We need a new hand-driven claw module for the construction kits we supply to a big educational toy brand. You turn a horizontal shaft with your fingers and a pair of hooks whirls round on top. Two fixed claws curve down at the front. It's for children of eight and up, indoors, upright on a table with one hand on the frame. Plan on 50,000 kits a year. The brand reopens our price every year, so this has to be a cheap product and stay cheap. We pack loose pieces and the child builds it with bare hands, takes it apart and uses everything again in other builds.

It has to fit the kits already out there: 10 mm hole pitch and beam section, 7.8 mm round holes, cross-shaped axles 7.6 mm over the tips with 1.8 mm ribs, module 1 gears that mesh side by side on the grid as well as at right angles. Two turns in should give one turn of the hooks. Fingers give up to 0.05 N m, and a hook should push with 2 N. When the hand stops, the hooks should be free to run on or bounce back by at least 60 degrees. Leave 30 mm of shaft sticking out to hold, with room for another 10 mm deep kit piece on its end. Keep everything, moving parts included, within 145 x 85 x 75 mm and 50 g. It must stand by itself, with the claw tips at least 5 mm off the table so they don't drag. A hard knock should pop something loose, not break it. EN 71-1 applies.

We have our own moulding shop and toolroom (mould slides run square to each other only), mills, lathes, laser cutting, printing and packing. Outside we can get castings, stampings, turned parts, springs, rubber and small motors.

**Design reasoning**

**What the fingers can deliver**

At 2 to 1, 0.05 N m at the input gives at most 0.1 N m at the hooks' shaft. A push of 2 N at a hook's notch, 25 mm out along the rotor, needs 2 × 25 = 50 N mm. Half the torque is therefore left for friction. A hook stalled at its notch sees at most 100 / 25 = 4 N, and I size the pieces for that.

**Choosing the layout**

| Choice | Option | Result |
|---|---|---|
| Gears | **20 and 40 teeth, spur band plus 45° bevel** | 2 to 1, and every wheel meshes with every other, parallel or crossed |
| | Matched bevel pair | Smoother, but useless side by side on the grid |
| | One-start worm on 40 teeth | 40 to 1 |
| Hook drive | **Loose rotor pushed by a pin** | 68° free |
| | Rotor keyed to the shaft | 0° free |
| Shaft support | **Two holes, 20 mm apart** | Play lets the shaft lean about 0.4 mm at hook height |
| | Base hole only | About 2 mm |
| Frame | **Grid beams and connectors** | All reusable |
| | One moulded frame | Fewer moulds, but builds only this |

**A bridge over the lower gear**

The base beam is 70 mm long with seven holes. The vertical axle stands in the middle hole, and the end holes, 30 mm away, each take a peg. The rear peg carries an upright, whose cross hole holds the input axle 25 mm above the table.

The front peg carries a corner connector, then a cross beam, then a middle beam that reaches back over the gear. The middle beam is the vertical axle's upper bearing. Its rear stud holds a nose connector, and the free half of that connector's hole is the input axle's front bearing. Studs and each half of a peg are 4.9 mm long, so two of them share a 10 mm hole.

The claws plug into the cross beam at 20 mm centres. Each is a quarter ring of 19.2 mm mean radius, so its tip ends 25 − 19.2 = 5.8 mm above the table.

**Gears that keep their thrust off the teeth**

Tooth force is 50 / 9.5 = 5.3 N at the pinion's small end. With all of it on one tip at the thinnest root (2.8 mm lever, 2.1 mm wide, 1.15 mm thick), bending is about 32 MPa, against a yield of about 60 MPa for acetal; the notch at the root and fatigue must still be worked out.

The 45° bevels push the wheels apart. Each hub stands 0.2 mm proud and takes that push on a beam: the gear's on the base, the pinion's on the upright. Upward, an 8.4 mm flange on the vertical axle runs in a recess under the middle beam with 0.2 mm of play.

| Shaft | Needed for 2 N | Available | Twisting stress at full torque |
|---|---|---|---|
| Input | 25 N mm | 50 N mm | 3.5 MPa |
| Vertical | 50 N mm | 100 N mm before friction | 7 MPa |

Axles run with 0.2 mm of play. Wheels grip the rib tips by 0.05 mm and drive on the flanks. Seat discs of 7.4 mm locate the pinion and upper gear, yet pass through a 7.8 mm hole.

**A pin that pushes and lets go**

The upper wheel is a second copy of the 40-tooth gear, used as a crank disc, so it needs no new mould. A pin snaps into its socket 10.5 mm off the axis and pushes the side of the rotor beam, which lies loose on the axle. Pin and beam touch at asin(8.71 / 10.5) = 56°, which leaves 180 − 2 × 56 = 68° of free swing. At 10 mm it would be 59°, too little.

At full torque the pin bears 100 / 5.9 = 17 N, and the rotor's hole presses on the axle with up to 17 + 4 = 21 N. Its rim overhangs the beam by 0.4 mm near either stop. In between, only weight holds the rotor down.

The hooks are a mirrored pair. One moulding would serve this rotor, but in other builds a left and a right hook can face each other as jaws with both closed sides on the same face. That costs one mould.

**Materials and processes**

A year's kits hold a million pieces, so everything is injection moulded. ABS gives the frame stiff, springy hole walls. Wheels, axles, pin and pegs are acetal, so that they rub on an unlike plastic; only the gear teeth run on their own kind.

| Piece | Material | What the mould asks |
|---|---|---|
| Base beam, cross beam | ABS | Two plates; pockets between holes keep walls even |
| Upright and rotor beam | ABS | One moulding for both; a slide at each end |
| Middle beam | ABS | Three slides; sunk gate |
| Corner connector | ABS | Parted through the stud; one slide |
| Nose connector | ABS | Parted through both studs |
| Claw (2) | ABS | Two slides; radial hole cored short, then drilled, as no slide runs at 45° |
| Left and right hook | ABS | Two plates; cored from one side |
| Gear (2), pinion | Acetal | Gate in a well in the hub, off the running face |
| Input and vertical axle | Acetal | Parted lengthwise, gated on an end |
| Drive pin | Acetal | One slide for top and bore |
| Peg (3) | Acetal | Gated on a flat, clear of the hole |

That is 20 pieces from 15 moulds. Nothing is bought in, and there are no cables.

**Building it with bare hands**

1. Press two pegs into the base, and the upright onto the rear one.
2. Push the lower gear onto the axle's foot and stand the axle in the base.
3. Build the bridge with its claws and lower it over the axle.
4. Hold the pinion in mesh and push the input axle through the upright and pinion.
5. Snap the pin into the upper gear and press that gear down to its seat, with the base on a table.
6. Plug the hooks into the rotor beam and drop it on, turning it under the pin's rim.

It comes apart in reverse. A wheel grips harder than the bridge's peg, so the child presses on the axle's top end while pulling the upper gear off, and holds the upright while pulling the input axle out. I estimate 25 N to part a stud and 40 N to slide a wheel; both need trying with children. The grip depends on moulds tuned to 0.02 mm.

**Check against the brief**

| Target | Verdict |
|---|---|
| 145 × 85 × 75 mm | Met: 129 × 76 × 65 mm, hooks' sweep included |
| 50 g | About 40 g estimated; to be weighed |
| 2 to 1 | Met: 40 / 20 teeth |
| 2 N at a hook | Not shown: 4 N at the notch, but 100 / 38 = 2.6 N at the edge of the sweep, both before friction; the bridge slips on its peg and needs a key (below); stiffness to be tested |
| 60° free | Met: 68° |
| 30 mm of shaft to hold, 10 mm piece on its end | Met with a bare end: 34.7 mm, a 2 mm collar included; it stands 10 mm from the end, and a piece there leaves 24.7 mm. The buyer must say if 30 mm is wanted then too; the axle would grow 5.3 mm |
| Claw tips 5 mm up | Met: 5.8 mm |
| Stands by itself | Met, but the 10 mm wide foot tips at about 9.5° |
| Kit fit, reuse | Met on nominal sizes (10 mm pitch, 7.8 mm holes, 7.6 mm axles with 1.8 mm ribs); grip to be tested |
| Pops loose when knocked | Hooks sit on friction studs; to be tested |
| EN 71-1 | To be tested; the gear mesh is unguarded, and needs a guard unless a test house rules the pinch harmless; small pieces need the under-three warning |
| Cheap, 50,000 a year | Moulding suits the volume; not costed: pieces, moulds and drilling 100,000 claws a year must be priced before release |

The weakest spot is the bridge's single round peg. A 2 N push at hook height puts 2 × 53 / 20 = 5.3 N on the upper bearing, 30 mm from that peg: 0.16 N m, against roughly 0.1 N m of peg friction. The bridge can then swing until the axles lean against their holes in the base and the upright and hold it. A second post in the base's next hole, 20 mm from the axle, would stand in the lower gear, whose radius is 21 mm. So the corner connector must get cheeks that clasp the base's straight sides, sized for the 4 N stall (0.32 N m); they aren't in the model yet. Without them the base hole, 8 mm long between its mouths, holds the axle alone, with 2 × 53 / 8 = 13 N at each end. At a friction coefficient of 0.2 that takes 2 × 13 × 0.2 × 3.8 = 20 of the 50 N mm left over, and the hook leans about 2 mm. Losses in the mesh and the other bearings must be summed against the rest, and the mesh must still be tried under that push. The rotor also falls off if the module is turned over.

design.py (build123d, millimetres) builds the pieces and their assembly, and ends with product, the parts list, where each made piece names the folder of its shop programs. Its other words: bodies: what moves as one, the first standing still; joins: how the copies of a body hold; joints: a tree, each at 0 in the pose drawn; lifts_off: kept on by its weight, or free to be pulled out; stops: copies that meet at the end of a range; couples: gears, screws, belts and cables; order: each copy with the way it comes from, and how far; show: about six seconds of the product at work; yearly: how many are made in a year; spec: the ratings, loads, sizes and flows of such a product; turn: leaves its place by turning; tools: tool points with their payload.

FILE: design.py
"""Hand-driven claw module of a push-together construction kit: a 2 to 1 bevel drive spins a hooked rotor."""
import functools
import math

from build123d import *


# The kit's system
GRID = 10  # hole pitch and beam section
HALF = GRID / 2
BORE = 7.8  # the kit's round hole
MOUTH_D, MOUTH_DEPTH = 8.3, 0.8
TUBE_D = 9.8  # outside of the tube round a hole
WALL = 1
DRAFT, ROUND_DRAFT, POCKET_DRAFT = 0.5, 0.75, 1  # flat sides; holes and arcs; pockets and studs
SLOPE, POCKET_SLOPE = math.tan(math.radians(DRAFT)), math.tan(math.radians(POCKET_DRAFT))
LEAD = 0.3  # lead-in chamfer
EDGE = 0.2  # edge radius
GRIP = 0.05  # interference over the four ribs of every peg and stud; the hole's thin wall is their spring, and lets go at about 25 N
HUB_GRIP = 0.05  # over an axle's ribs; a wheel slides at about 40 N
SLIP = 0.05  # clearance of the faces that only guide them
PLAY = 0.2  # running clearance
STUD_L, STUD_CAP, STUD_RIB = 4.9, 1.3, 1.2
PEG_BORE, PEG_FLANGE_D, PEG_FLANGE_T = 5.4, 8.15, 1.5
PEG_FLAT = 7.1  # across two flats between the ribs, which keep the gate's stub off the mouth
GATE_WELL_D, GATE_WELL_DEPTH = 1.4, 0.5  # sinks a pin-point gate below its face

# Beams
BASE_HOLES, CROSS_HOLES = 7, 3
ROD_L = 3 * GRID
CORNER_R, CORNER_DEPTH = 5.2, 4.4  # pockets between the holes of the round-ended beams
POCKET_W = 7.7  # between the side walls of the red beams
GROOVE_DEPTH = 2.5  # pockets beside the socket tubes
ROD_SOCKET = 9.8
MIDDLE_POCKET, MIDDLE_TUBE_L = 3, 8.8  # middle beam: pocket depth, socket tube
MIDDLE_EDGE = 0.3  # radius of its long edges
MIDDLE_GATE = (13.8, 3.8, -HALF)  # under a rear corner
PLATE_T, PLATE_GAP = 1.3, 0.7  # corner connector: the plate's top edge and the gap behind it
PLATE_GAP_DEPTH = 0.8  # below it the plate is full thickness
CORNER_W = 9.9
CORNER_SOCKET = 8.8
BUTTRESS_T, BUTTRESS_DEPTH = 2, 4.5  # rib on the plate's front, up to the stud's axis
BUTTRESS_FULL = (3, 7.8)  # it is full depth between these heights over the block's middle
BOSS_D = 9.6  # nose connector's stud seats

# Claw
CLAW_R = 19.2  # middle of the quarter ring
CLAW_ARC, CLAW_SIDE_HOLE = 90, -30  # the side hole's angle from the radial hole
CLAW_TIP = 7  # closed length at the tip
CLAW_POCKET = 4.5  # depth from each side
CLAW_TUBE_L, CLAW_POST_D = 6.7, 3.5  # the radial hole's tube, and the post from its end to the inner wall
CLAW_TUBE_START = 0.85  # both end this far inside the faces of the walls
CLAW_SOCKET = CLAW_TUBE_L - WALL  # depth of the radial hole
CLAW_TIP_SOCKET = HALF  # takes a stud or peg, so that the ring can be chained

# Hook: root face at x = 0, curling toward -y
HOOK_T, HOOK_DROOP = 9.6, 4  # thickness; degrees by which it is turned down on its stud
HOOK_ROOT_T, HOOK_NECK = 8.4, 8  # both faces fall toward the root over this length
HOOK_FLOOR = 1.4
HOOK_EDGE, HOOK_ROOT_R = 0.7, 3.8
LIP_R = 0.4  # edges of the notch's two lips
HOOK_BACK = [(-2, 5.6, 0.4), (3, 3.4, 0.4), (7, 0.5, 0.4), (11.5, -4.3, 0.5), (15.2, -10.2, 0.5),
             (17, -17, 0.6), (16.1, -21.3, 0.6), (13.6, -24, 0.3), (9.5, -25, 0.2)]  # x, y, crown
THROAT, THROAT_R = (-2, -13.3), 8.6  # hollow of the inner side
NOTCH, NOTCH_R = (10, -19.5), 4.1  # takes a cross axle
JAW = [(5.5, -15.2), NOTCH, (10.8, -24.5), (14, -27)]  # the notch's opening, and the blunted tip
HOOK_POCKET = [(2, 2.9), (9.2, -4.7), (14.6, -17.5)]  # pocket's back wall

# Axles
AXLE_D, CROSS_RIB = BORE - PLAY, 1.8
INPUT_L, INPUT_COLLAR = 59.6, 10  # length and the collar's distance from the outer end
SHAFT_L = 64.4  # lower end
AXLE_EDGE = 0.35
COLLAR_D, COLLAR_T = 8.3, 2
SEAT_D, SEAT_T = 7.4, 1.2  # a disc between the ribs: it passes a round hole and stops a wheel's back
SHOULDER_D, SHOULDER_T = 4.4, 1  # a smaller one, sunk in the lower gear's web
FLANGE_D, FLANGE_T = 8.4, 1  # takes the vertical axle's upward thrust, in a recess under the middle beam

# Gears, module 1. A tooth's section: (radius, height) of root and tip, and its thickness at root, middle and tip.
# Up to the knee it is a 20 degree spur tooth, 1.45 thick on the pitch circle: any two wheels mesh on the grid with 0.2 of backlash.
GEAR_TEETH, PINION_TEETH = 40, 20
GEAR_T, PINION_T = 7.5, 6.3
GEAR_KNEE = ((18.6, 3.7), (21, 4.6), (2.05, 1.55, 0.65))
GEAR_CROWN = ((17.7, 4.7), (20, 5.6), (1.8, 1.7, 0.85))
GEAR_FACE = ((15.1, GEAR_T), (18.1, GEAR_T), (1.25, 1.2, 0.4))
PINION_KNEE = ((8.8, 4.2), (11, 4.8), (1.65, 1.5, 0.6))
PINION_FACE = ((6.7, PINION_T), (9.5, PINION_T), (1.15, 1.15, 0.5))
GEAR_RECESS_R, PINION_RECESS_R = 12.9, 5.8
RECESS_BLEND = 0.6  # between the gear's web and rim
WEB_TOP, WEB_T = 3.9, 1.3
GEAR_GROOVE = [(17, 0), (16.9, 3.4), (15.3, 5.2), (14.3, 5.2)]  # outline of the recess under the rim
PINION_BACK_R = 7.6  # groove in the back
HUB_R, WINDOW_R, WINDOW_CORNER = 6.2, 5.2, 0.8
HUB_PROUD = 0.2  # thrust face that keeps the teeth off the beam
HUB_WELL = 5.6  # square gate well in the middle of the back; it turns over the beam's hole
HUB_GATE = (1.6, 1.6, GATE_WELL_DEPTH - HUB_PROUD)  # on the well's floor, in a corner of the cross
PIN_R = 10.5
SOCKET_RADII = (PIN_R, 8, PIN_R, 12)  # a quarter turn apart
SOCKET_D, SOCKET_BOSS_D, SOCKET_FOOT = 4, 6.1, 1.5

# Drive pin
PIN_D, PIN_H, PIN_BORE = 7.6, 10.3, 4
PIN_RIM_D, PIN_RIM_T = 8.4, 1.7
STEM_D, STEM_L, STEM_TIP_D = 3.9, 8.5, 3.7
STEM_SOLID, STEM_SLOT = 1.2, (1.1, 2)  # unslotted root; the slot's width there and at the tip
BARB, BARB_LAND = 0.3, 0.3  # catches under the socket's foot; its back slopes 45 degrees, so a pull of about 30 N frees it

REACH = 3 * GRID  # from the vertical axle to each end hole of the base
INPUT_Z = 2.5 * GRID
INPUT_NOSE = HALF + STUD_L + PLAY  # stops on the cap of the middle beam's stud
PINION_X = REACH - HALF - HUB_PROUD - PLAY / 2
LOWER_GEAR_Z, UPPER_GEAR_Z = GRID + HUB_PROUD, 45.7
SHAFT_FOOT = 0.6  # keeps the gate's stub off the table
DECK_Z = UPPER_GEAR_Z + GEAR_T
RATIO = PINION_TEETH / GEAR_TEETH
SHAFT_ANGLE = 22
INPUT_ANGLE = 54 + (SHAFT_ANGLE - 22.5) / RATIO  # at 54 and 22.5 a gear tooth stands in the middle of a pinion gap
PIN_ANGLE = math.degrees(math.asin((HALF + PIN_D / 2 - PIN_H * SLOPE) / PIN_R))  # between beam and pin when they touch
ROTOR_ANGLE = SHAFT_ANGLE - PIN_ANGLE
FREE_PLAY = 180 - 2 * PIN_ANGLE
ON_ROTOR = Pos(0, 0, DECK_Z + HALF) * Rot(0, 0, ROTOR_ANGLE)
IN_ROTOR_END = Pos(ROD_L / 2, 0, 0) * Rot(HOOK_DROOP, 0, 0)

UP = (Align.CENTER, Align.CENTER, Align.MIN)


def facing(origin, normal, x_dir=None):
    """The place of a feature on a face with that outward normal."""
    return Plane(origin=origin, x_dir=x_dir, z_dir=normal).location


def polar(radius, angle):
    return radius * math.cos(math.radians(angle)), radius * math.sin(math.radians(angle))


def turned(points):
    """A solid of revolution about z, from its (radius, height) outline."""
    with BuildPart() as solid:
        with BuildSketch(Plane.XZ):
            Polygon(*points, align=None)
        revolve(axis=Axis.Z)
    return solid.part


def hole_radius(depth):
    """A kit hole is narrowest at half a beam's depth; studs and pegs have the same taper."""
    return BORE / 2 + (HALF - depth) * math.tan(math.radians(ROUND_DRAFT))


@functools.cache
def socket(depth):
    """The room of a kit hole below a face at z = 0: mouth, lead-in and seat."""
    step = MOUTH_DEPTH + EDGE
    return turned([(0, 0), (MOUTH_D / 2, 0), (MOUTH_D / 2 - 3 * MOUTH_DEPTH * POCKET_SLOPE, -MOUTH_DEPTH),
                   (hole_radius(step), -step), (hole_radius(depth), -depth), (0, -depth)])


def through_hole(centre, axis):
    """Cuts a kit hole with a mouth at each end through the piece being built."""
    with Locations(*[facing(Vector(centre) + Vector(axis) * side * HALF, Vector(axis) * side) for side in (1, -1)]):
        add(socket(HALF), mode=Mode.SUBTRACT)


def plug_side(start, end, fit):
    """The (radius, height) outline of a stud or peg up to its lead-in; fit is what it has more than the hole."""
    tip = hole_radius(end) + fit / 2
    return [(hole_radius(start) + fit / 2, start), (tip, end - LEAD), (tip - LEAD, end)]


def drafted(start, end, half_width):
    """An outline from start to end along y that is longest at x = 0 and drafted toward both sides."""
    lean = half_width * POCKET_SLOPE
    return [(0, start), (half_width, start + lean), (half_width, end - lean), (0, end), (-half_width, end - lean), (-half_width, start + lean)]


@functools.cache
def stud():
    """The kit's stud on z = 0: four ribs that grip, under a round cap that guides. Its mould opens along x."""
    cap = STUD_L - STUD_CAP
    ribs = [(hole_radius(z) + GRIP / 2, z) for z in (-WALL, cap - LEAD)]
    with BuildPart() as plug:
        with BuildSketch(Plane.XY.offset(-EDGE)):
            Polygon(*drafted(-STUD_RIB / 2, STUD_RIB / 2, HALF), align=None)
            Rectangle(STUD_RIB, GRID)
        extrude(amount=STUD_L)
        with BuildSketch(Plane.XZ):
            Polygon(*drafted(cap, STUD_L, HALF), align=None)
        extrude(amount=HALF, both=True)
        add(turned([(0, -WALL), *ribs, *plug_side(cap - SLIP, STUD_L, -SLIP), (0, STUD_L + WALL)]), mode=Mode.INTERSECT)
    return plug.part


def stud_seat(diameter, height):
    """A round boss on z = 0 with a drafted face. Its mould opens along x."""
    with BuildPart() as boss:
        Cylinder(diameter / 2, height, align=UP)
        with BuildSketch(Plane.XZ):
            Polygon(*drafted(-WALL, height, HALF), align=None)
        extrude(amount=HALF, both=True, mode=Mode.INTERSECT)
        fillet(boss.edges().filter_by(GeomType.ELLIPSE), EDGE)
    return boss.part


def stud_on(seat, outward):
    """Adds a stud to the piece being built, whose mould opens along z."""
    with Locations(facing(seat, outward, (0, 0, 1))):
        add(stud())


def gate_well(at):
    """Cuts the well for a pin-point gate into the underside of the piece being built."""
    with Locations(at):
        Cone(GATE_WELL_D / 2, GATE_WELL_D / 2 - EDGE / 2, GATE_WELL_DEPTH, align=UP, mode=Mode.SUBTRACT)


def pockets(outlines, depth):
    """Cuts drafted pockets of those outlines into the top and the bottom of the beam being built."""
    for outline in outlines.faces():
        with BuildPart(mode=Mode.PRIVATE) as room:
            extrude(outline.moved(Pos(0, 0, HALF)), amount=depth, dir=(0, 0, -1))
            draft(room.faces().filter_by(Plane.XY, reverse=True), Plane.XY.offset(HALF), -POCKET_DRAFT)
            mirror(about=Plane.XY)
        add(room.part, mode=Mode.SUBTRACT)


def round_ended_beam(holes):
    span = (holes - 1) * GRID
    with BuildSketch() as corners:
        Rectangle(span, POCKET_W)
        with GridLocations(GRID, 0, holes, 1):
            Circle(CORNER_R, mode=Mode.SUBTRACT)
        fillet(corners.vertices(), 2 * EDGE)
    with BuildPart() as beam:
        with BuildSketch(Plane.XY.offset(-HALF)):
            SlotCenterToCenter(span, GRID)
        extrude(amount=GRID, taper=DRAFT)
        pockets(corners.sketch, CORNER_DEPTH)
        for k in range(holes):
            through_hole((k * GRID - span / 2, 0, 0), (0, 0, 1))
    return beam.part


def make_base_beam():
    return round_ended_beam(BASE_HOLES)


def make_cross_beam():
    return round_ended_beam(CROSS_HOLES)


def make_socket_beam():
    """Upright and rotor beam: one hole across the middle, a socket in each end."""
    with BuildSketch() as grooves:
        Rectangle(ROD_L - 2 * WALL, POCKET_W)
        Circle(HALF, mode=Mode.SUBTRACT)
    with BuildPart() as beam:
        with BuildSketch(Plane.YZ):
            Trapezoid(GRID, GRID, 90 - DRAFT)
        extrude(amount=ROD_L / 2, both=True)
        pockets(grooves.sketch, GROOVE_DEPTH)
        Cylinder(TUBE_D / 2, ROD_L - WALL, rotation=(0, 90, 0))
        through_hole((0, 0, 0), (0, 0, 1))
        with Locations(*[facing((side * ROD_L / 2, 0, 0), (side, 0, 0)) for side in (1, -1)]):
            add(socket(ROD_SOCKET), mode=Mode.SUBTRACT)
    return beam.part


def make_middle_beam():
    """A socket in the front end, a side hole, and the vertical axle's upper bearing."""
    end = ROD_L / 2
    with BuildSketch() as bay:
        with Locations((WALL - end, 0)):
            Rectangle(end - WALL + GRID, GRID - 2 * WALL, align=(Align.MIN, Align.CENTER))
        with Locations((GRID, 0)):
            Circle(CORNER_R, mode=Mode.SUBTRACT)
        fillet(bay.vertices().group_by(Axis.X)[-1], EDGE)
    with BuildPart() as beam:
        with BuildSketch(Plane.XZ):
            Polygon((-end, -HALF), (end - HALF * SLOPE, -HALF), (end, 0), (end - HALF * SLOPE, HALF), (-end, HALF), align=None)
        extrude(amount=HALF, both=True)
        fillet(beam.edges().filter_by(Axis.X), MIDDLE_EDGE)
        pockets(bay.sketch, MIDDLE_POCKET)
        with Locations(facing((-end, 0, 0), (1, 0, 0))):
            Cylinder(TUBE_D / 2, MIDDLE_TUBE_L, align=UP)
        Cylinder(TUBE_D / 2, GRID - WALL, rotation=(90, 0, 0))
        stud_on((end, 0, 0), (1, 0, 0))  # holds the nose connector
        through_hole((0, 0, 0), (0, 1, 0))
        through_hole((GRID, 0, 0), (0, 0, 1))
        with Locations((GRID, 0, -HALF)):  # the thrust flange's recess
            Cylinder((FLANGE_D + PLAY) / 2, FLANGE_T + PLAY, align=UP, mode=Mode.SUBTRACT)
        with Locations(facing((-end, 0, 0), (-1, 0, 0))):
            add(socket(MIDDLE_TUBE_L - WALL), mode=Mode.SUBTRACT)
        gate_well(MIDDLE_GATE)
    return beam.part


def make_corner_connector():
    """An L that turns the base's upright hole into a stud for the cross beam; it lies on its side, the plate toward +y."""
    back, top = -HALF - PLATE_GAP, HALF + GRID
    front = back - PLATE_T
    with BuildPart() as corner:
        with BuildSketch():
            Polygon((front, -HALF), (HALF, -HALF), (HALF, HALF), (-HALF, HALF), (-HALF, top - PLATE_GAP_DEPTH),
                    (back, top - PLATE_GAP_DEPTH), (back, top), (front, top), align=None)
        extrude(amount=CORNER_W / 2, both=True, taper=DRAFT)
        with BuildSketch() as buttress:
            Polygon((front + EDGE, -HALF + WALL), (front + EDGE, GRID + EDGE),
                    *[(front - BUTTRESS_DEPTH, y) for y in reversed(BUTTRESS_FULL)], align=None)
            fillet(buttress.vertices().group_by(Axis.X)[0], WALL)
        extrude(amount=BUTTRESS_T / 2, both=True)
        stud_on((-HALF, GRID, 0), (1, 0, 0))
        with Locations(facing((0, -HALF, 0), (0, -1, 0))):
            add(socket(CORNER_SOCKET), mode=Mode.SUBTRACT)
    return corner.part


def make_nose_connector():
    """A barrel with a stud on each side. Half of its hole sits on the middle beam's stud, half is the input axle's front bearing."""
    with BuildPart() as nose:
        with BuildSketch():
            Circle(TUBE_D / 2 + HALF * SLOPE)
        extrude(amount=HALF, both=True, taper=DRAFT)
        for side in (1, -1):
            with Locations(facing((0, 0, 0), (0, side, 0), (0, 0, 1))):
                add(stud_seat(BOSS_D, HALF))
            stud_on((0, side * HALF, 0), (0, side, 0))
        through_hole((0, 0, 0), (0, 0, 1))
    return nose.part


def claw_body():
    """A quarter ring about the origin with its radial hole on the x axis, its root toward -y and its tip toward +y."""
    inner, outer, end = CLAW_R - HALF, CLAW_R + HALF, CLAW_ARC / 2
    side_hole = polar(CLAW_R, CLAW_SIDE_HOLE)
    with BuildSketch() as bay:
        Circle(outer - WALL)
        Circle(inner + WALL, mode=Mode.SUBTRACT)
        Polygon((0, 0), polar(2 * outer, CLAW_SIDE_HOLE), polar(2 * outer, end), align=None, mode=Mode.INTERSECT)
        Rectangle(4 * outer, 2 * CLAW_TIP, rotation=end, mode=Mode.SUBTRACT)
        with Locations(side_hole):
            Circle(HALF, mode=Mode.SUBTRACT)
        fillet(bay.vertices(), EDGE)
    with BuildPart() as claw:
        with BuildSketch():
            Circle(outer)
            Circle(inner, mode=Mode.SUBTRACT)
            Polygon((0, 0), polar(2 * outer, -end), polar(2 * outer, end), align=None, mode=Mode.INTERSECT)
        extrude(amount=HALF, both=True, taper=ROUND_DRAFT)
        pockets(bay.sketch, CLAW_POCKET)
        with Locations(facing((outer - CLAW_TUBE_START, 0, 0), (-1, 0, 0), (0, 0, 1))):
            add(stud_seat(TUBE_D, CLAW_TUBE_L - CLAW_TUBE_START))
            Cylinder(CLAW_POST_D / 2, GRID - 2 * CLAW_TUBE_START, align=UP)
        stud_on(polar(CLAW_R, -end), polar(1, -end - 90))
        through_hole(side_hole, (0, 0, 1))
        with Locations(facing(polar(CLAW_R, end), polar(1, end + 90))):
            add(socket(CLAW_TIP_SOCKET), mode=Mode.SUBTRACT)
    return claw.part


def make_claw():
    with BuildPart() as claw:
        add(claw_body())
        # The shop has no slanting slide, so the radial hole is cored short and drilled to size
        with Locations(facing((CLAW_R + HALF, 0, 0), (1, 0, 0))):
            add(socket(CLAW_SOCKET), mode=Mode.SUBTRACT)
    return claw.part


def hook_back(z):
    """The hook's back at height z, crowned and with round edges, closed on the inner side."""
    into_edge = max(abs(z) - HOOK_T / 2 + HOOK_EDGE, 0)
    edge = HOOK_EDGE - math.sqrt(max(HOOK_EDGE ** 2 - into_edge ** 2, 0))
    points = []
    for k, (x, y, crown) in enumerate(HOOK_BACK):
        before, after = HOOK_BACK[max(k - 1, 0)], HOOK_BACK[min(k + 1, len(HOOK_BACK) - 1)]
        inward = Vector(after[1] - before[1], before[0] - after[0]).normalized()
        points.append(Vector(x, y) + inward * (crown * (2 * z / HOOK_T) ** 2 + edge))
    with BuildSketch(Plane.XY.offset(z)) as section:
        with BuildLine():
            Spline(*points)
            Polyline(points[-1], (-HALF, HOOK_BACK[-1][1]), (-HALF, HOOK_BACK[0][1]), points[0])
        make_face()
    return section.sketch


@functools.cache
def make_left_hook():
    """A crowned hook on a stud, cored from above."""
    top, far = HOOK_T / 2, 3 * GRID
    with BuildPart() as inner_side:
        with BuildSketch():
            Polygon((0, GRID), (0, THROAT[1]), *JAW, (far, JAW[-1][1]), (far, GRID), align=None)
            with Locations(Location(THROAT, 180)):
                Circle(THROAT_R, mode=Mode.SUBTRACT)
            with Locations(Location(NOTCH, 225)):
                Circle(NOTCH_R, mode=Mode.SUBTRACT)
        extrude(amount=top, taper=POCKET_DRAFT)
        fillet([e for e in inner_side.edges() if WALL < e.center().X < far / 2 and WALL < e.center().Z < top - WALL
                and e.center().Y > JAW[-1][1] + WALL], LIP_R)
        fillet([e for e in inner_side.edges().group_by(Axis.Z)[-1] if WALL < e.center().X < far / 2 and e.center().Y < 0], EDGE)
        mirror(about=Plane.XY)
    with BuildPart() as room:
        with BuildSketch(Plane.XY.offset(HALF)) as bay:
            with BuildLine():
                ThreePointArc(*HOOK_POCKET)
                Polyline(HOOK_POCKET[-1], (HOOK_POCKET[0][0], HOOK_POCKET[-1][1]), HOOK_POCKET[0])
            make_face()
            with Locations(Location(THROAT, 180)):
                Circle(THROAT_R + WALL, mode=Mode.SUBTRACT)
            with Locations(Location(NOTCH, 225)):
                Circle(NOTCH_R + WALL, mode=Mode.SUBTRACT)
            fillet(bay.vertices(), WALL / 2)
        extrude(amount=GRID, dir=(0, 0, -1), taper=POCKET_DRAFT)
        with BuildSketch(Plane.YZ):  # the floor follows the round root
            with Locations((HALF - WALL, HOOK_FLOOR - top)):
                RectangleRounded(far, far, HOOK_ROOT_R - WALL, align=(Align.MAX, Align.MIN))
        extrude(amount=far, both=True, mode=Mode.INTERSECT)
    with BuildPart() as hook:
        loft([hook_back(z) for z in (HOOK_EDGE - top, 0, top - HOOK_EDGE)])
        for side in (1, -1):
            loft([hook_back(side * (top - share * HOOK_EDGE)) for share in (1, 0.3, 0)])
        add(inner_side.part, mode=Mode.INTERSECT)
        with BuildSketch(Plane.YZ):  # the root is round on its outer side
            with Locations((HALF, 0)):
                RectangleRounded(2 * far, HOOK_T, HOOK_ROOT_R, align=(Align.MAX, Align.CENTER))
        extrude(amount=far, both=True, mode=Mode.INTERSECT)
        with BuildSketch(Plane.XZ):  # the neck
            Polygon((0, HOOK_ROOT_T / 2), (2 * HOOK_NECK, HOOK_T - HOOK_ROOT_T / 2), (0, HOOK_T), align=None)
            mirror(about=Plane.XZ)
        extrude(amount=far, both=True, mode=Mode.SUBTRACT)
        add(room.part, mode=Mode.SUBTRACT)
        stud_on((0, 0, 0), (-1, 0, 0))
    return hook.part


def make_right_hook():
    with BuildPart() as hook:
        add(mirror(make_left_hook(), about=Plane.XY, mode=Mode.PRIVATE))
    return hook.part


def cross(rib, diameter):
    """The kit's axle section."""
    with BuildSketch() as section:
        Rectangle(GRID, rib)
        Rectangle(rib, GRID)
        Circle(diameter / 2, mode=Mode.INTERSECT)
    return section.sketch


def cross_axle(length, collars):
    """Along z from 0; collars: the height at which each starts, its diameter and its thickness."""
    r = AXLE_D / 2
    with BuildPart() as axle:
        extrude(cross(CROSS_RIB, AXLE_D), amount=length)
        fillet([e for e in axle.edges().filter_by(Axis.Z) if math.hypot(e.center().X, e.center().Y) > r / 2], AXLE_EDGE)
        chamfer(axle.edges().group_by(Axis.Z)[0] + axle.edges().group_by(Axis.Z)[-1], LEAD)
        for height, diameter, thickness in collars:
            with Locations((0, 0, height)):
                Cylinder(diameter / 2, thickness, align=UP)
    return axle.part


def make_input_axle():
    """The pinion's seat lies inside the upright's hole."""
    with BuildPart() as axle:
        add(cross_axle(INPUT_L, [(PINION_X + HUB_PROUD - INPUT_NOSE, SEAT_D, SEAT_T),
                                 (INPUT_L - INPUT_COLLAR - COLLAR_T, COLLAR_D, COLLAR_T)]))
        fillet([e for e in axle.edges().filter_by(GeomType.CIRCLE) if e.radius > BORE / 2], EDGE)
    return axle.part


def make_vertical_axle():
    """The shoulder stands in the lower gear, the flange runs under the middle beam, and the seat carries the upper gear."""
    return cross_axle(SHAFT_L, [(LOWER_GEAR_Z + WEB_TOP - SHOULDER_T - SHAFT_FOOT, SHOULDER_D, SHOULDER_T),
                                (INPUT_Z - HALF - SHAFT_FOOT, FLANGE_D, FLANGE_T),
                                (UPPER_GEAR_Z - HUB_PROUD - SEAT_T - SHAFT_FOOT, SEAT_D, SEAT_T)])


def tooth_section(root, tip, thickness):
    """A tooth's section in the plane through its root and tip, carried a little into the rim."""
    along = Vector(tip[0] - root[0], 0, tip[1] - root[1])
    depth, (foot, middle, land) = along.length, [t / 2 for t in thickness]
    with BuildSketch(Plane((root[0], 0, root[1]), along, along.cross(Vector(0, 1, 0)))) as section:
        with BuildLine():
            Polyline((0, foot), (-LEAD, foot), (-LEAD, -foot), (0, -foot))
            ThreePointArc((0, -foot), (depth / 2, -middle), (depth, -land))
            Line((depth, -land), (depth, land))
            ThreePointArc((depth, land), (depth / 2, middle), (0, foot))
        make_face()
    return section.sketch


def toothed_blank(teeth, knee, *bevel):
    """A straight spur band and a bevel above it, with a gap on the x axis."""
    root, tip, thickness = knee
    back, face_root = ((root[0], 0), (tip[0], 0), thickness), bevel[-1][0]
    with BuildPart() as tooth:
        loft([tooth_section(*station) for station in (back, knee, *bevel)], ruled=True)
    with BuildPart() as blank:
        add(turned([(0, 0), back[0], root, face_root, (0, face_root[1])]))
        with PolarLocations(0, teeth, 180 / teeth):
            add(tooth.part)
    return blank.part


def hub_windows(z):
    """The four pockets that leave the cross bore a wall of even thickness."""
    with BuildSketch(Plane.XY.offset(z)) as windows:
        Circle(WINDOW_R)
        Rectangle(2 * GRID, CROSS_RIB + 2 * WALL, mode=Mode.SUBTRACT)
        Rectangle(CROSS_RIB + 2 * WALL, 2 * GRID, mode=Mode.SUBTRACT)
        fillet(windows.vertices().sort_by_distance((0, 0, 0))[4:], EDGE)
        fillet(windows.vertices().sort_by_distance((0, 0, 0))[:4], WINDOW_CORNER)
    return windows.sketch


def cross_bore():
    """Cuts the gate well and the cross bore, with a lead-in at each end, into the wheel being built. It grips the ribs' tips and drives their flanks."""
    mouth, bore = cross(CROSS_RIB + 2 * LEAD, AXLE_D + 2 * EDGE), cross(CROSS_RIB + SLIP, AXLE_D - HUB_GRIP)
    stations = [(mouth, -HUB_PROUD), (bore, LEAD - HUB_PROUD), (bore, WEB_TOP - LEAD), (mouth, WEB_TOP)]
    loft([section.moved(Pos(0, 0, z)) for section, z in stations], ruled=True, mode=Mode.SUBTRACT)
    with Locations((0, 0, -HUB_PROUD)):
        Box(HUB_WELL, HUB_WELL, GATE_WELL_DEPTH, align=UP, mode=Mode.SUBTRACT)


def gear_back():
    """The room under the gear's web and up into its rim, less four ribs."""
    under, rim = WEB_TOP - WEB_T, GEAR_RECESS_R + WEB_T
    with BuildPart() as room:
        add(turned([(HUB_R, 0), *GEAR_GROOVE, (rim, under), (HUB_R + WALL / 10, under)]))
        with BuildSketch(Plane.XY.offset(GEAR_T)):
            for angle in (45, -45):
                Rectangle(4 * GRID, WALL + 0.1, rotation=angle)
        extrude(amount=-GEAR_T, taper=DRAFT, mode=Mode.SUBTRACT)
    return room.part


def make_gear():
    over = GEAR_T - WEB_TOP
    sockets = [polar(r, 90 * k) for k, r in enumerate(SOCKET_RADII)]
    with BuildPart() as gear:
        add(toothed_blank(GEAR_TEETH, GEAR_KNEE, GEAR_CROWN, GEAR_FACE))
        with BuildSketch(Plane.XZ) as recess:
            Polygon((0, WEB_TOP), (GEAR_RECESS_R - over * POCKET_SLOPE, WEB_TOP), (GEAR_RECESS_R, GEAR_T), (0, GEAR_T), align=None)
            fillet(recess.vertices().sort_by(Axis.X)[-2], RECESS_BLEND)
        revolve(axis=Axis.Z, mode=Mode.SUBTRACT)
        with Locations(*[(*at, WEB_TOP) for at in sockets]):
            Cone(SOCKET_BOSS_D / 2 + over * POCKET_SLOPE, SOCKET_BOSS_D / 2, over, align=UP)
        add(gear_back(), mode=Mode.SUBTRACT)
        with Locations(*[(*at, SOCKET_FOOT) for at in sockets]):
            Cone(SOCKET_BOSS_D / 2, SOCKET_BOSS_D / 2 + over * POCKET_SLOPE, GEAR_GROOVE[-1][1] - SOCKET_FOOT, align=UP)
        with Locations(*[(*at, GEAR_T) for at in sockets]):
            CounterSinkHole(SOCKET_D / 2, SOCKET_D / 2 + 0.1, counter_sink_angle=60)
        with Locations((0, 0, -HUB_PROUD)):
            Cylinder(HUB_R, HUB_PROUD, align=UP)
        extrude(hub_windows(WEB_TOP), amount=-WEB_TOP - HUB_PROUD, taper=DRAFT, mode=Mode.SUBTRACT)
        with Locations((0, 0, WEB_TOP - SHOULDER_T)):  # takes the vertical axle's shoulder
            Cylinder((SHOULDER_D + PLAY) / 2, SHOULDER_T, align=UP, mode=Mode.SUBTRACT)
        cross_bore()
    return gear.part


def make_pinion():
    under = WEB_TOP - WEB_T
    with BuildPart() as pinion:
        add(toothed_blank(PINION_TEETH, PINION_KNEE, PINION_FACE))
        with Locations((0, 0, WEB_TOP)):
            Cone(PINION_RECESS_R - LEAD, PINION_RECESS_R, PINION_T - WEB_TOP, align=UP, mode=Mode.SUBTRACT)
        with BuildSketch():
            Circle(PINION_BACK_R)
            Circle(HUB_R, mode=Mode.SUBTRACT)
        extrude(amount=under, mode=Mode.SUBTRACT)
        with Locations((0, 0, -HUB_PROUD)):
            Cylinder(HUB_R, HUB_PROUD, align=UP)
        extrude(hub_windows(under), amount=-under - HUB_PROUD, taper=-DRAFT, mode=Mode.SUBTRACT)
        cross_bore()
    return pinion.part


def make_drive_pin():
    """It stands on z = 0; its slotted stem snaps through a gear's socket."""
    top, stem, foot = PIN_H + PIN_RIM_T, STEM_D / 2, SOCKET_FOOT - GEAR_T - SLIP
    barb = SOCKET_D / 2 + BARB
    crest = foot - (barb - stem)
    with BuildPart() as pin:
        with BuildSketch(Plane.XZ) as outline:
            Polygon((0, foot), (stem, foot), (stem, 0), (PIN_D / 2 - PIN_H * SLOPE, 0), (PIN_D / 2, PIN_H), (PIN_RIM_D / 2, PIN_H),
                    (PIN_RIM_D / 2, top), (PIN_BORE / 2, top), (PIN_BORE / 2 - top * SLOPE, WALL), (0, WALL), align=None)
            fillet(outline.vertices().group_by(Axis.Y)[-1], LEAD)
            fillet(outline.vertices().sort_by_distance((PIN_D / 2, 0, 0))[0], EDGE)
        revolve(axis=Axis.Z)
        with BuildSketch(Plane.XY.offset(foot)):
            Circle(stem)
        with BuildSketch(Plane.XY.offset(crest), Plane.XY.offset(crest - BARB_LAND)):
            Ellipse(barb, stem)
        with BuildSketch(Plane.XY.offset(-STEM_L)):
            Circle(STEM_TIP_D / 2)
        loft(ruled=True)
        with BuildSketch(Plane.XZ) as slot:
            root, tip = [width / 2 for width in STEM_SLOT]
            Polygon((-tip, -STEM_L), (tip, -STEM_L), (root, -STEM_SOLID), (-root, -STEM_SOLID), align=None)
            fillet(slot.vertices().group_by(Axis.Y)[-1], 2 * EDGE)
        extrude(amount=HALF, both=True, mode=Mode.SUBTRACT)
    return pin.part


def peg_body(fit):
    side = plug_side(0, STUD_L, fit)
    return turned([(0, -STUD_L), *[(r, -z) for r, z in reversed(side[1:])], *side, (0, STUD_L)])


def make_peg():
    """Joins two holes mouth to mouth and grips each by four ribs."""
    with BuildPart() as peg:
        extrude(cross(STUD_RIB, GRID).rotate(Axis.Z, 45), amount=STUD_L, both=True, taper=DRAFT)
        add(peg_body(GRIP), mode=Mode.INTERSECT)
        add(peg_body(-PLAY))
        Cylinder(PEG_FLANGE_D / 2, PEG_FLANGE_T)
        with BuildSketch():
            Rectangle(PEG_FLAT, GRID)
        extrude(amount=HALF, both=True, taper=DRAFT, mode=Mode.INTERSECT)
        Cone(PEG_BORE / 2, PEG_BORE / 2 - STUD_L * POCKET_SLOPE, 2 * STUD_L, mode=Mode.SUBTRACT)
    return peg.part


if __name__ == "__main__":
    socket_beam, claw, gear, peg = make_socket_beam(), make_claw(), make_gear(), make_peg()
    on_shaft = Rot(0, 0, SHAFT_ANGLE)
    on_input = Pos(0, 0, INPUT_Z) * Rot(INPUT_ANGLE, 0, 0)
    assembly = Compound(children=[
        Pos(0, 0, HALF) * make_base_beam(),  # Base beam-1
        Pos(REACH, 0, INPUT_Z) * Rot(0, 90, 0) * socket_beam,  # Upright-1
        Pos(-REACH, 0, GRID + HALF) * Rot(90, 0, 0) * make_corner_connector(),  # Corner connector-1
        facing((-REACH, 0, INPUT_Z), (1, 0, 0), (0, -1, 0)) * make_cross_beam(),  # Cross beam-1
        Pos(-GRID, 0, INPUT_Z) * make_middle_beam(),  # Middle beam-1
        Pos(GRID, 0, INPUT_Z) * Rot(0, 90, 0) * make_nose_connector(),  # Nose connector-1
        *[facing((-REACH - HALF, y, INPUT_Z - CLAW_R), (0, -1, 0), (-1, 0, 1)) * claw for y in (-GRID, GRID)],  # Claw
        *[Pos(x, 0, GRID) * peg for x in (-REACH, REACH)],  # Peg
        Pos(HALF - REACH, 0, INPUT_Z) * Rot(0, 90, 0) * peg,  # Peg-3
        on_input * Pos(INPUT_NOSE, 0, 0) * Rot(0, 90, 0) * make_input_axle(),  # Input axle-1
        on_input * Pos(PINION_X, 0, 0) * Rot(0, -90, 0) * make_pinion(),  # Pinion-1
        on_shaft * Pos(0, 0, SHAFT_FOOT) * make_vertical_axle(),  # Vertical axle-1
        *[on_shaft * Pos(0, 0, z) * gear for z in (LOWER_GEAR_Z, UPPER_GEAR_Z)],  # Gear
        on_shaft * Pos(-PIN_R, 0, DECK_Z) * Rot(0, 0, 90) * make_drive_pin(),  # Drive pin-1
        ON_ROTOR * socket_beam,  # Rotor beam-1
        ON_ROTOR * IN_ROTOR_END * make_right_hook(),  # Right hook-1
        ON_ROTOR * Rot(0, 0, 180) * IN_ROTOR_END * make_left_hook(),  # Left hook-1
    ])

RED, ORANGE, BLACK, GREEN = "#c8182c plastic", "#ee7424 plastic", "#1c1c1c plastic", "#78b496 plastic"
ACETAL = "acetal (POM)"
NOTCH_AT = list((ON_ROTOR * IN_ROTOR_END * Pos(NOTCH)).position)

product = {
    "name": "Gear-driven claw module of a construction kit",
    "yearly": 50000,
    "pieces": {
        "Base beam": {"folder": "base_beam", "material": "ABS", "finish": RED},
        "Cross beam": {"folder": "cross_beam", "material": "ABS", "finish": RED},
        "Upright": {"folder": "socket_beam", "material": "ABS", "finish": RED},
        "Rotor beam": {"folder": "socket_beam", "material": "ABS", "finish": RED},
        "Middle beam": {"folder": "middle_beam", "material": "ABS", "finish": ORANGE},
        "Corner connector": {"folder": "corner_connector", "material": "ABS", "finish": ORANGE},
        "Nose connector": {"folder": "nose_connector", "material": "ABS", "finish": ORANGE},
        "Claw": {"folder": "claw", "material": "ABS", "finish": ORANGE},
        "Right hook": {"folder": "right_hook", "material": "ABS", "finish": RED},
        "Left hook": {"folder": "left_hook", "material": "ABS", "finish": RED},
        "Gear": {"folder": "gear", "material": ACETAL, "finish": RED},
        "Pinion": {"folder": "pinion", "material": ACETAL, "finish": RED},
        "Input axle": {"folder": "input_axle", "material": ACETAL, "finish": BLACK},
        "Vertical axle": {"folder": "vertical_axle", "material": ACETAL, "finish": BLACK},
        "Drive pin": {"folder": "drive_pin", "material": ACETAL, "finish": GREEN},
        "Peg": {"folder": "peg", "material": ACETAL, "finish": BLACK},
    },
    # At rest it stands on the base beam, and tips sideways at about 9.5 degrees; in use a hand holds the frame
    "bodies": {
        "frame": ["Base beam-1"],
        "input": ["Input axle-1", "Pinion-1"],
        "shaft": ["Vertical axle-1", "Gear-1", "Gear-2", "Drive pin-1"],
        "rotor": ["Rotor beam-1", "Right hook-1", "Left hook-1"],
    },
    "joins": [[a, b, "press"] for a, b in [
        ("Peg-1", "Base beam-1"), ("Peg-1", "Corner connector-1"), ("Peg-2", "Base beam-1"), ("Peg-2", "Upright-1"),
        ("Corner connector-1", "Cross beam-1"), ("Peg-3", "Cross beam-1"), ("Peg-3", "Middle beam-1"),
        ("Middle beam-1", "Nose connector-1"), ("Claw-1", "Cross beam-1"), ("Claw-2", "Cross beam-1"),
        ("Input axle-1", "Pinion-1"), ("Vertical axle-1", "Gear-1"), ("Vertical axle-1", "Gear-2"),
        ("Right hook-1", "Rotor beam-1"), ("Left hook-1", "Rotor beam-1")]] + [["Drive pin-1", "Gear-2", "snap"]],
    "joints": [
        {"name": "input", "type": "hinge", "on": "frame", "moves": "input", "at": [REACH, 0, INPUT_Z], "axis": [1, 0, 0]},
        {"name": "shaft", "type": "hinge", "on": "frame", "moves": "shaft", "at": [0, 0, INPUT_Z], "axis": [0, 0, 1]},
        # the pin's rim overhangs it near either stop; in between its weight keeps it on, and it lifts off
        {"name": "rotor", "type": "hinge", "on": "shaft", "moves": "rotor", "at": [0, 0, DECK_Z + HALF], "axis": [0, 0, 1],
         "range": [-FREE_PLAY, 0], "lifts_off": True},
    ],
    "stops": [{"joint": "rotor", "at": at, "between": ["Rotor beam-1", "Drive pin-1"]} for at in (-FREE_PLAY, 0)],
    "tools": [{"on": "Right hook-1", "at": NOTCH_AT, "payload_kg": 0}],  # it strikes, and lifts nothing
    "couples": [{"follows": "shaft", "drive": "input", "ratio": RATIO, "between": ["Gear-1", "Pinion-1"]}],
    # One hand holds the base, and each step brings one rigid piece or group up to a shoulder
    "order": [
        {"put": ["Base beam-1"]},
        {"put": ["Peg-1", "Peg-2"], "from": [0, 0, 1], "travel": 10},
        {"put": ["Upright-1"], "from": [0, 0, 1], "travel": 10},
        {"group": "spindle", "steps": [
            {"put": ["Vertical axle-1"]},
            {"put": ["Gear-1"], "from": [0, 0, -1], "travel": 20}]},
        {"put": ["@spindle"], "from": [0, 0, 1], "travel": 45},
        {"group": "bridge", "steps": [
            {"put": ["Corner connector-1"]},
            {"put": ["Cross beam-1"], "from": [1, 0, 0], "travel": 15},
            {"put": ["Peg-3"], "from": [1, 0, 0], "travel": 25},
            {"put": ["Middle beam-1"], "from": [1, 0, 0], "travel": 35},
            {"put": ["Nose connector-1"], "from": [1, 0, 0], "travel": 45},
            {"put": ["Claw-1", "Claw-2"], "from": [-1, 0, 0], "travel": 10}]},
        {"put": ["@bridge"], "from": [0, 0, 1], "travel": 90},
        # The pinion is laid into mesh and pinched against the upright, while the axle is pushed through both up to its seat
        {"put": ["Pinion-1"], "from": [0, 0, 1], "travel": 55},
        {"put": ["Input axle-1"], "from": [1, 0, 0], "travel": 30},
        {"group": "crank", "steps": [
            {"put": ["Gear-2"]},
            {"put": ["Drive pin-1"], "from": [0, 0, 1], "travel": 10}]},
        {"put": ["@crank"], "from": [0, 0, 1], "travel": 90},
        {"group": "hooks", "steps": [
            {"put": ["Rotor beam-1"]},
            {"put": ["Right hook-1"], "from": [*polar(1, ROTOR_ANGLE), 0], "travel": 10},
            {"put": ["Left hook-1"], "from": [*polar(-1, ROTOR_ANGLE), 0], "travel": 10}]},
        {"put": ["@hooks"], "from": [0, 0, 1], "travel": 115, "turn": {"at": [0, 0, DECK_Z], "axis": [0, 0, 1], "angle": -FREE_PLAY / 2}},
    ],
    "show": [
        {"move": {"input": -720}, "seconds": 2.5, "steady": True},
        {"move": {"rotor": -FREE_PLAY}, "seconds": 0.6},
        {"move": {"input": -720 - FREE_PLAY / RATIO, "rotor": 0}, "seconds": 0.6, "steady": True},
        {"move": {"input": -1440}, "seconds": 2.3, "steady": True},
    ],
    "spec": {
        "size": [130, None, 65],
        "grams": 40,
        "work": [{"drive": "input", "by": "finger", "out": "shaft", "travel": 360 * RATIO, "newtons": 30}],  # N mm at the shaft
        "loads": [{"joint": "input", "newton_metres": 0.05},
                  {"on": "Right hook-1", "newtons": 2, "way": [*polar(1, ROTOR_ANGLE + 90), 0], "at": NOTCH_AT}],
    },
}
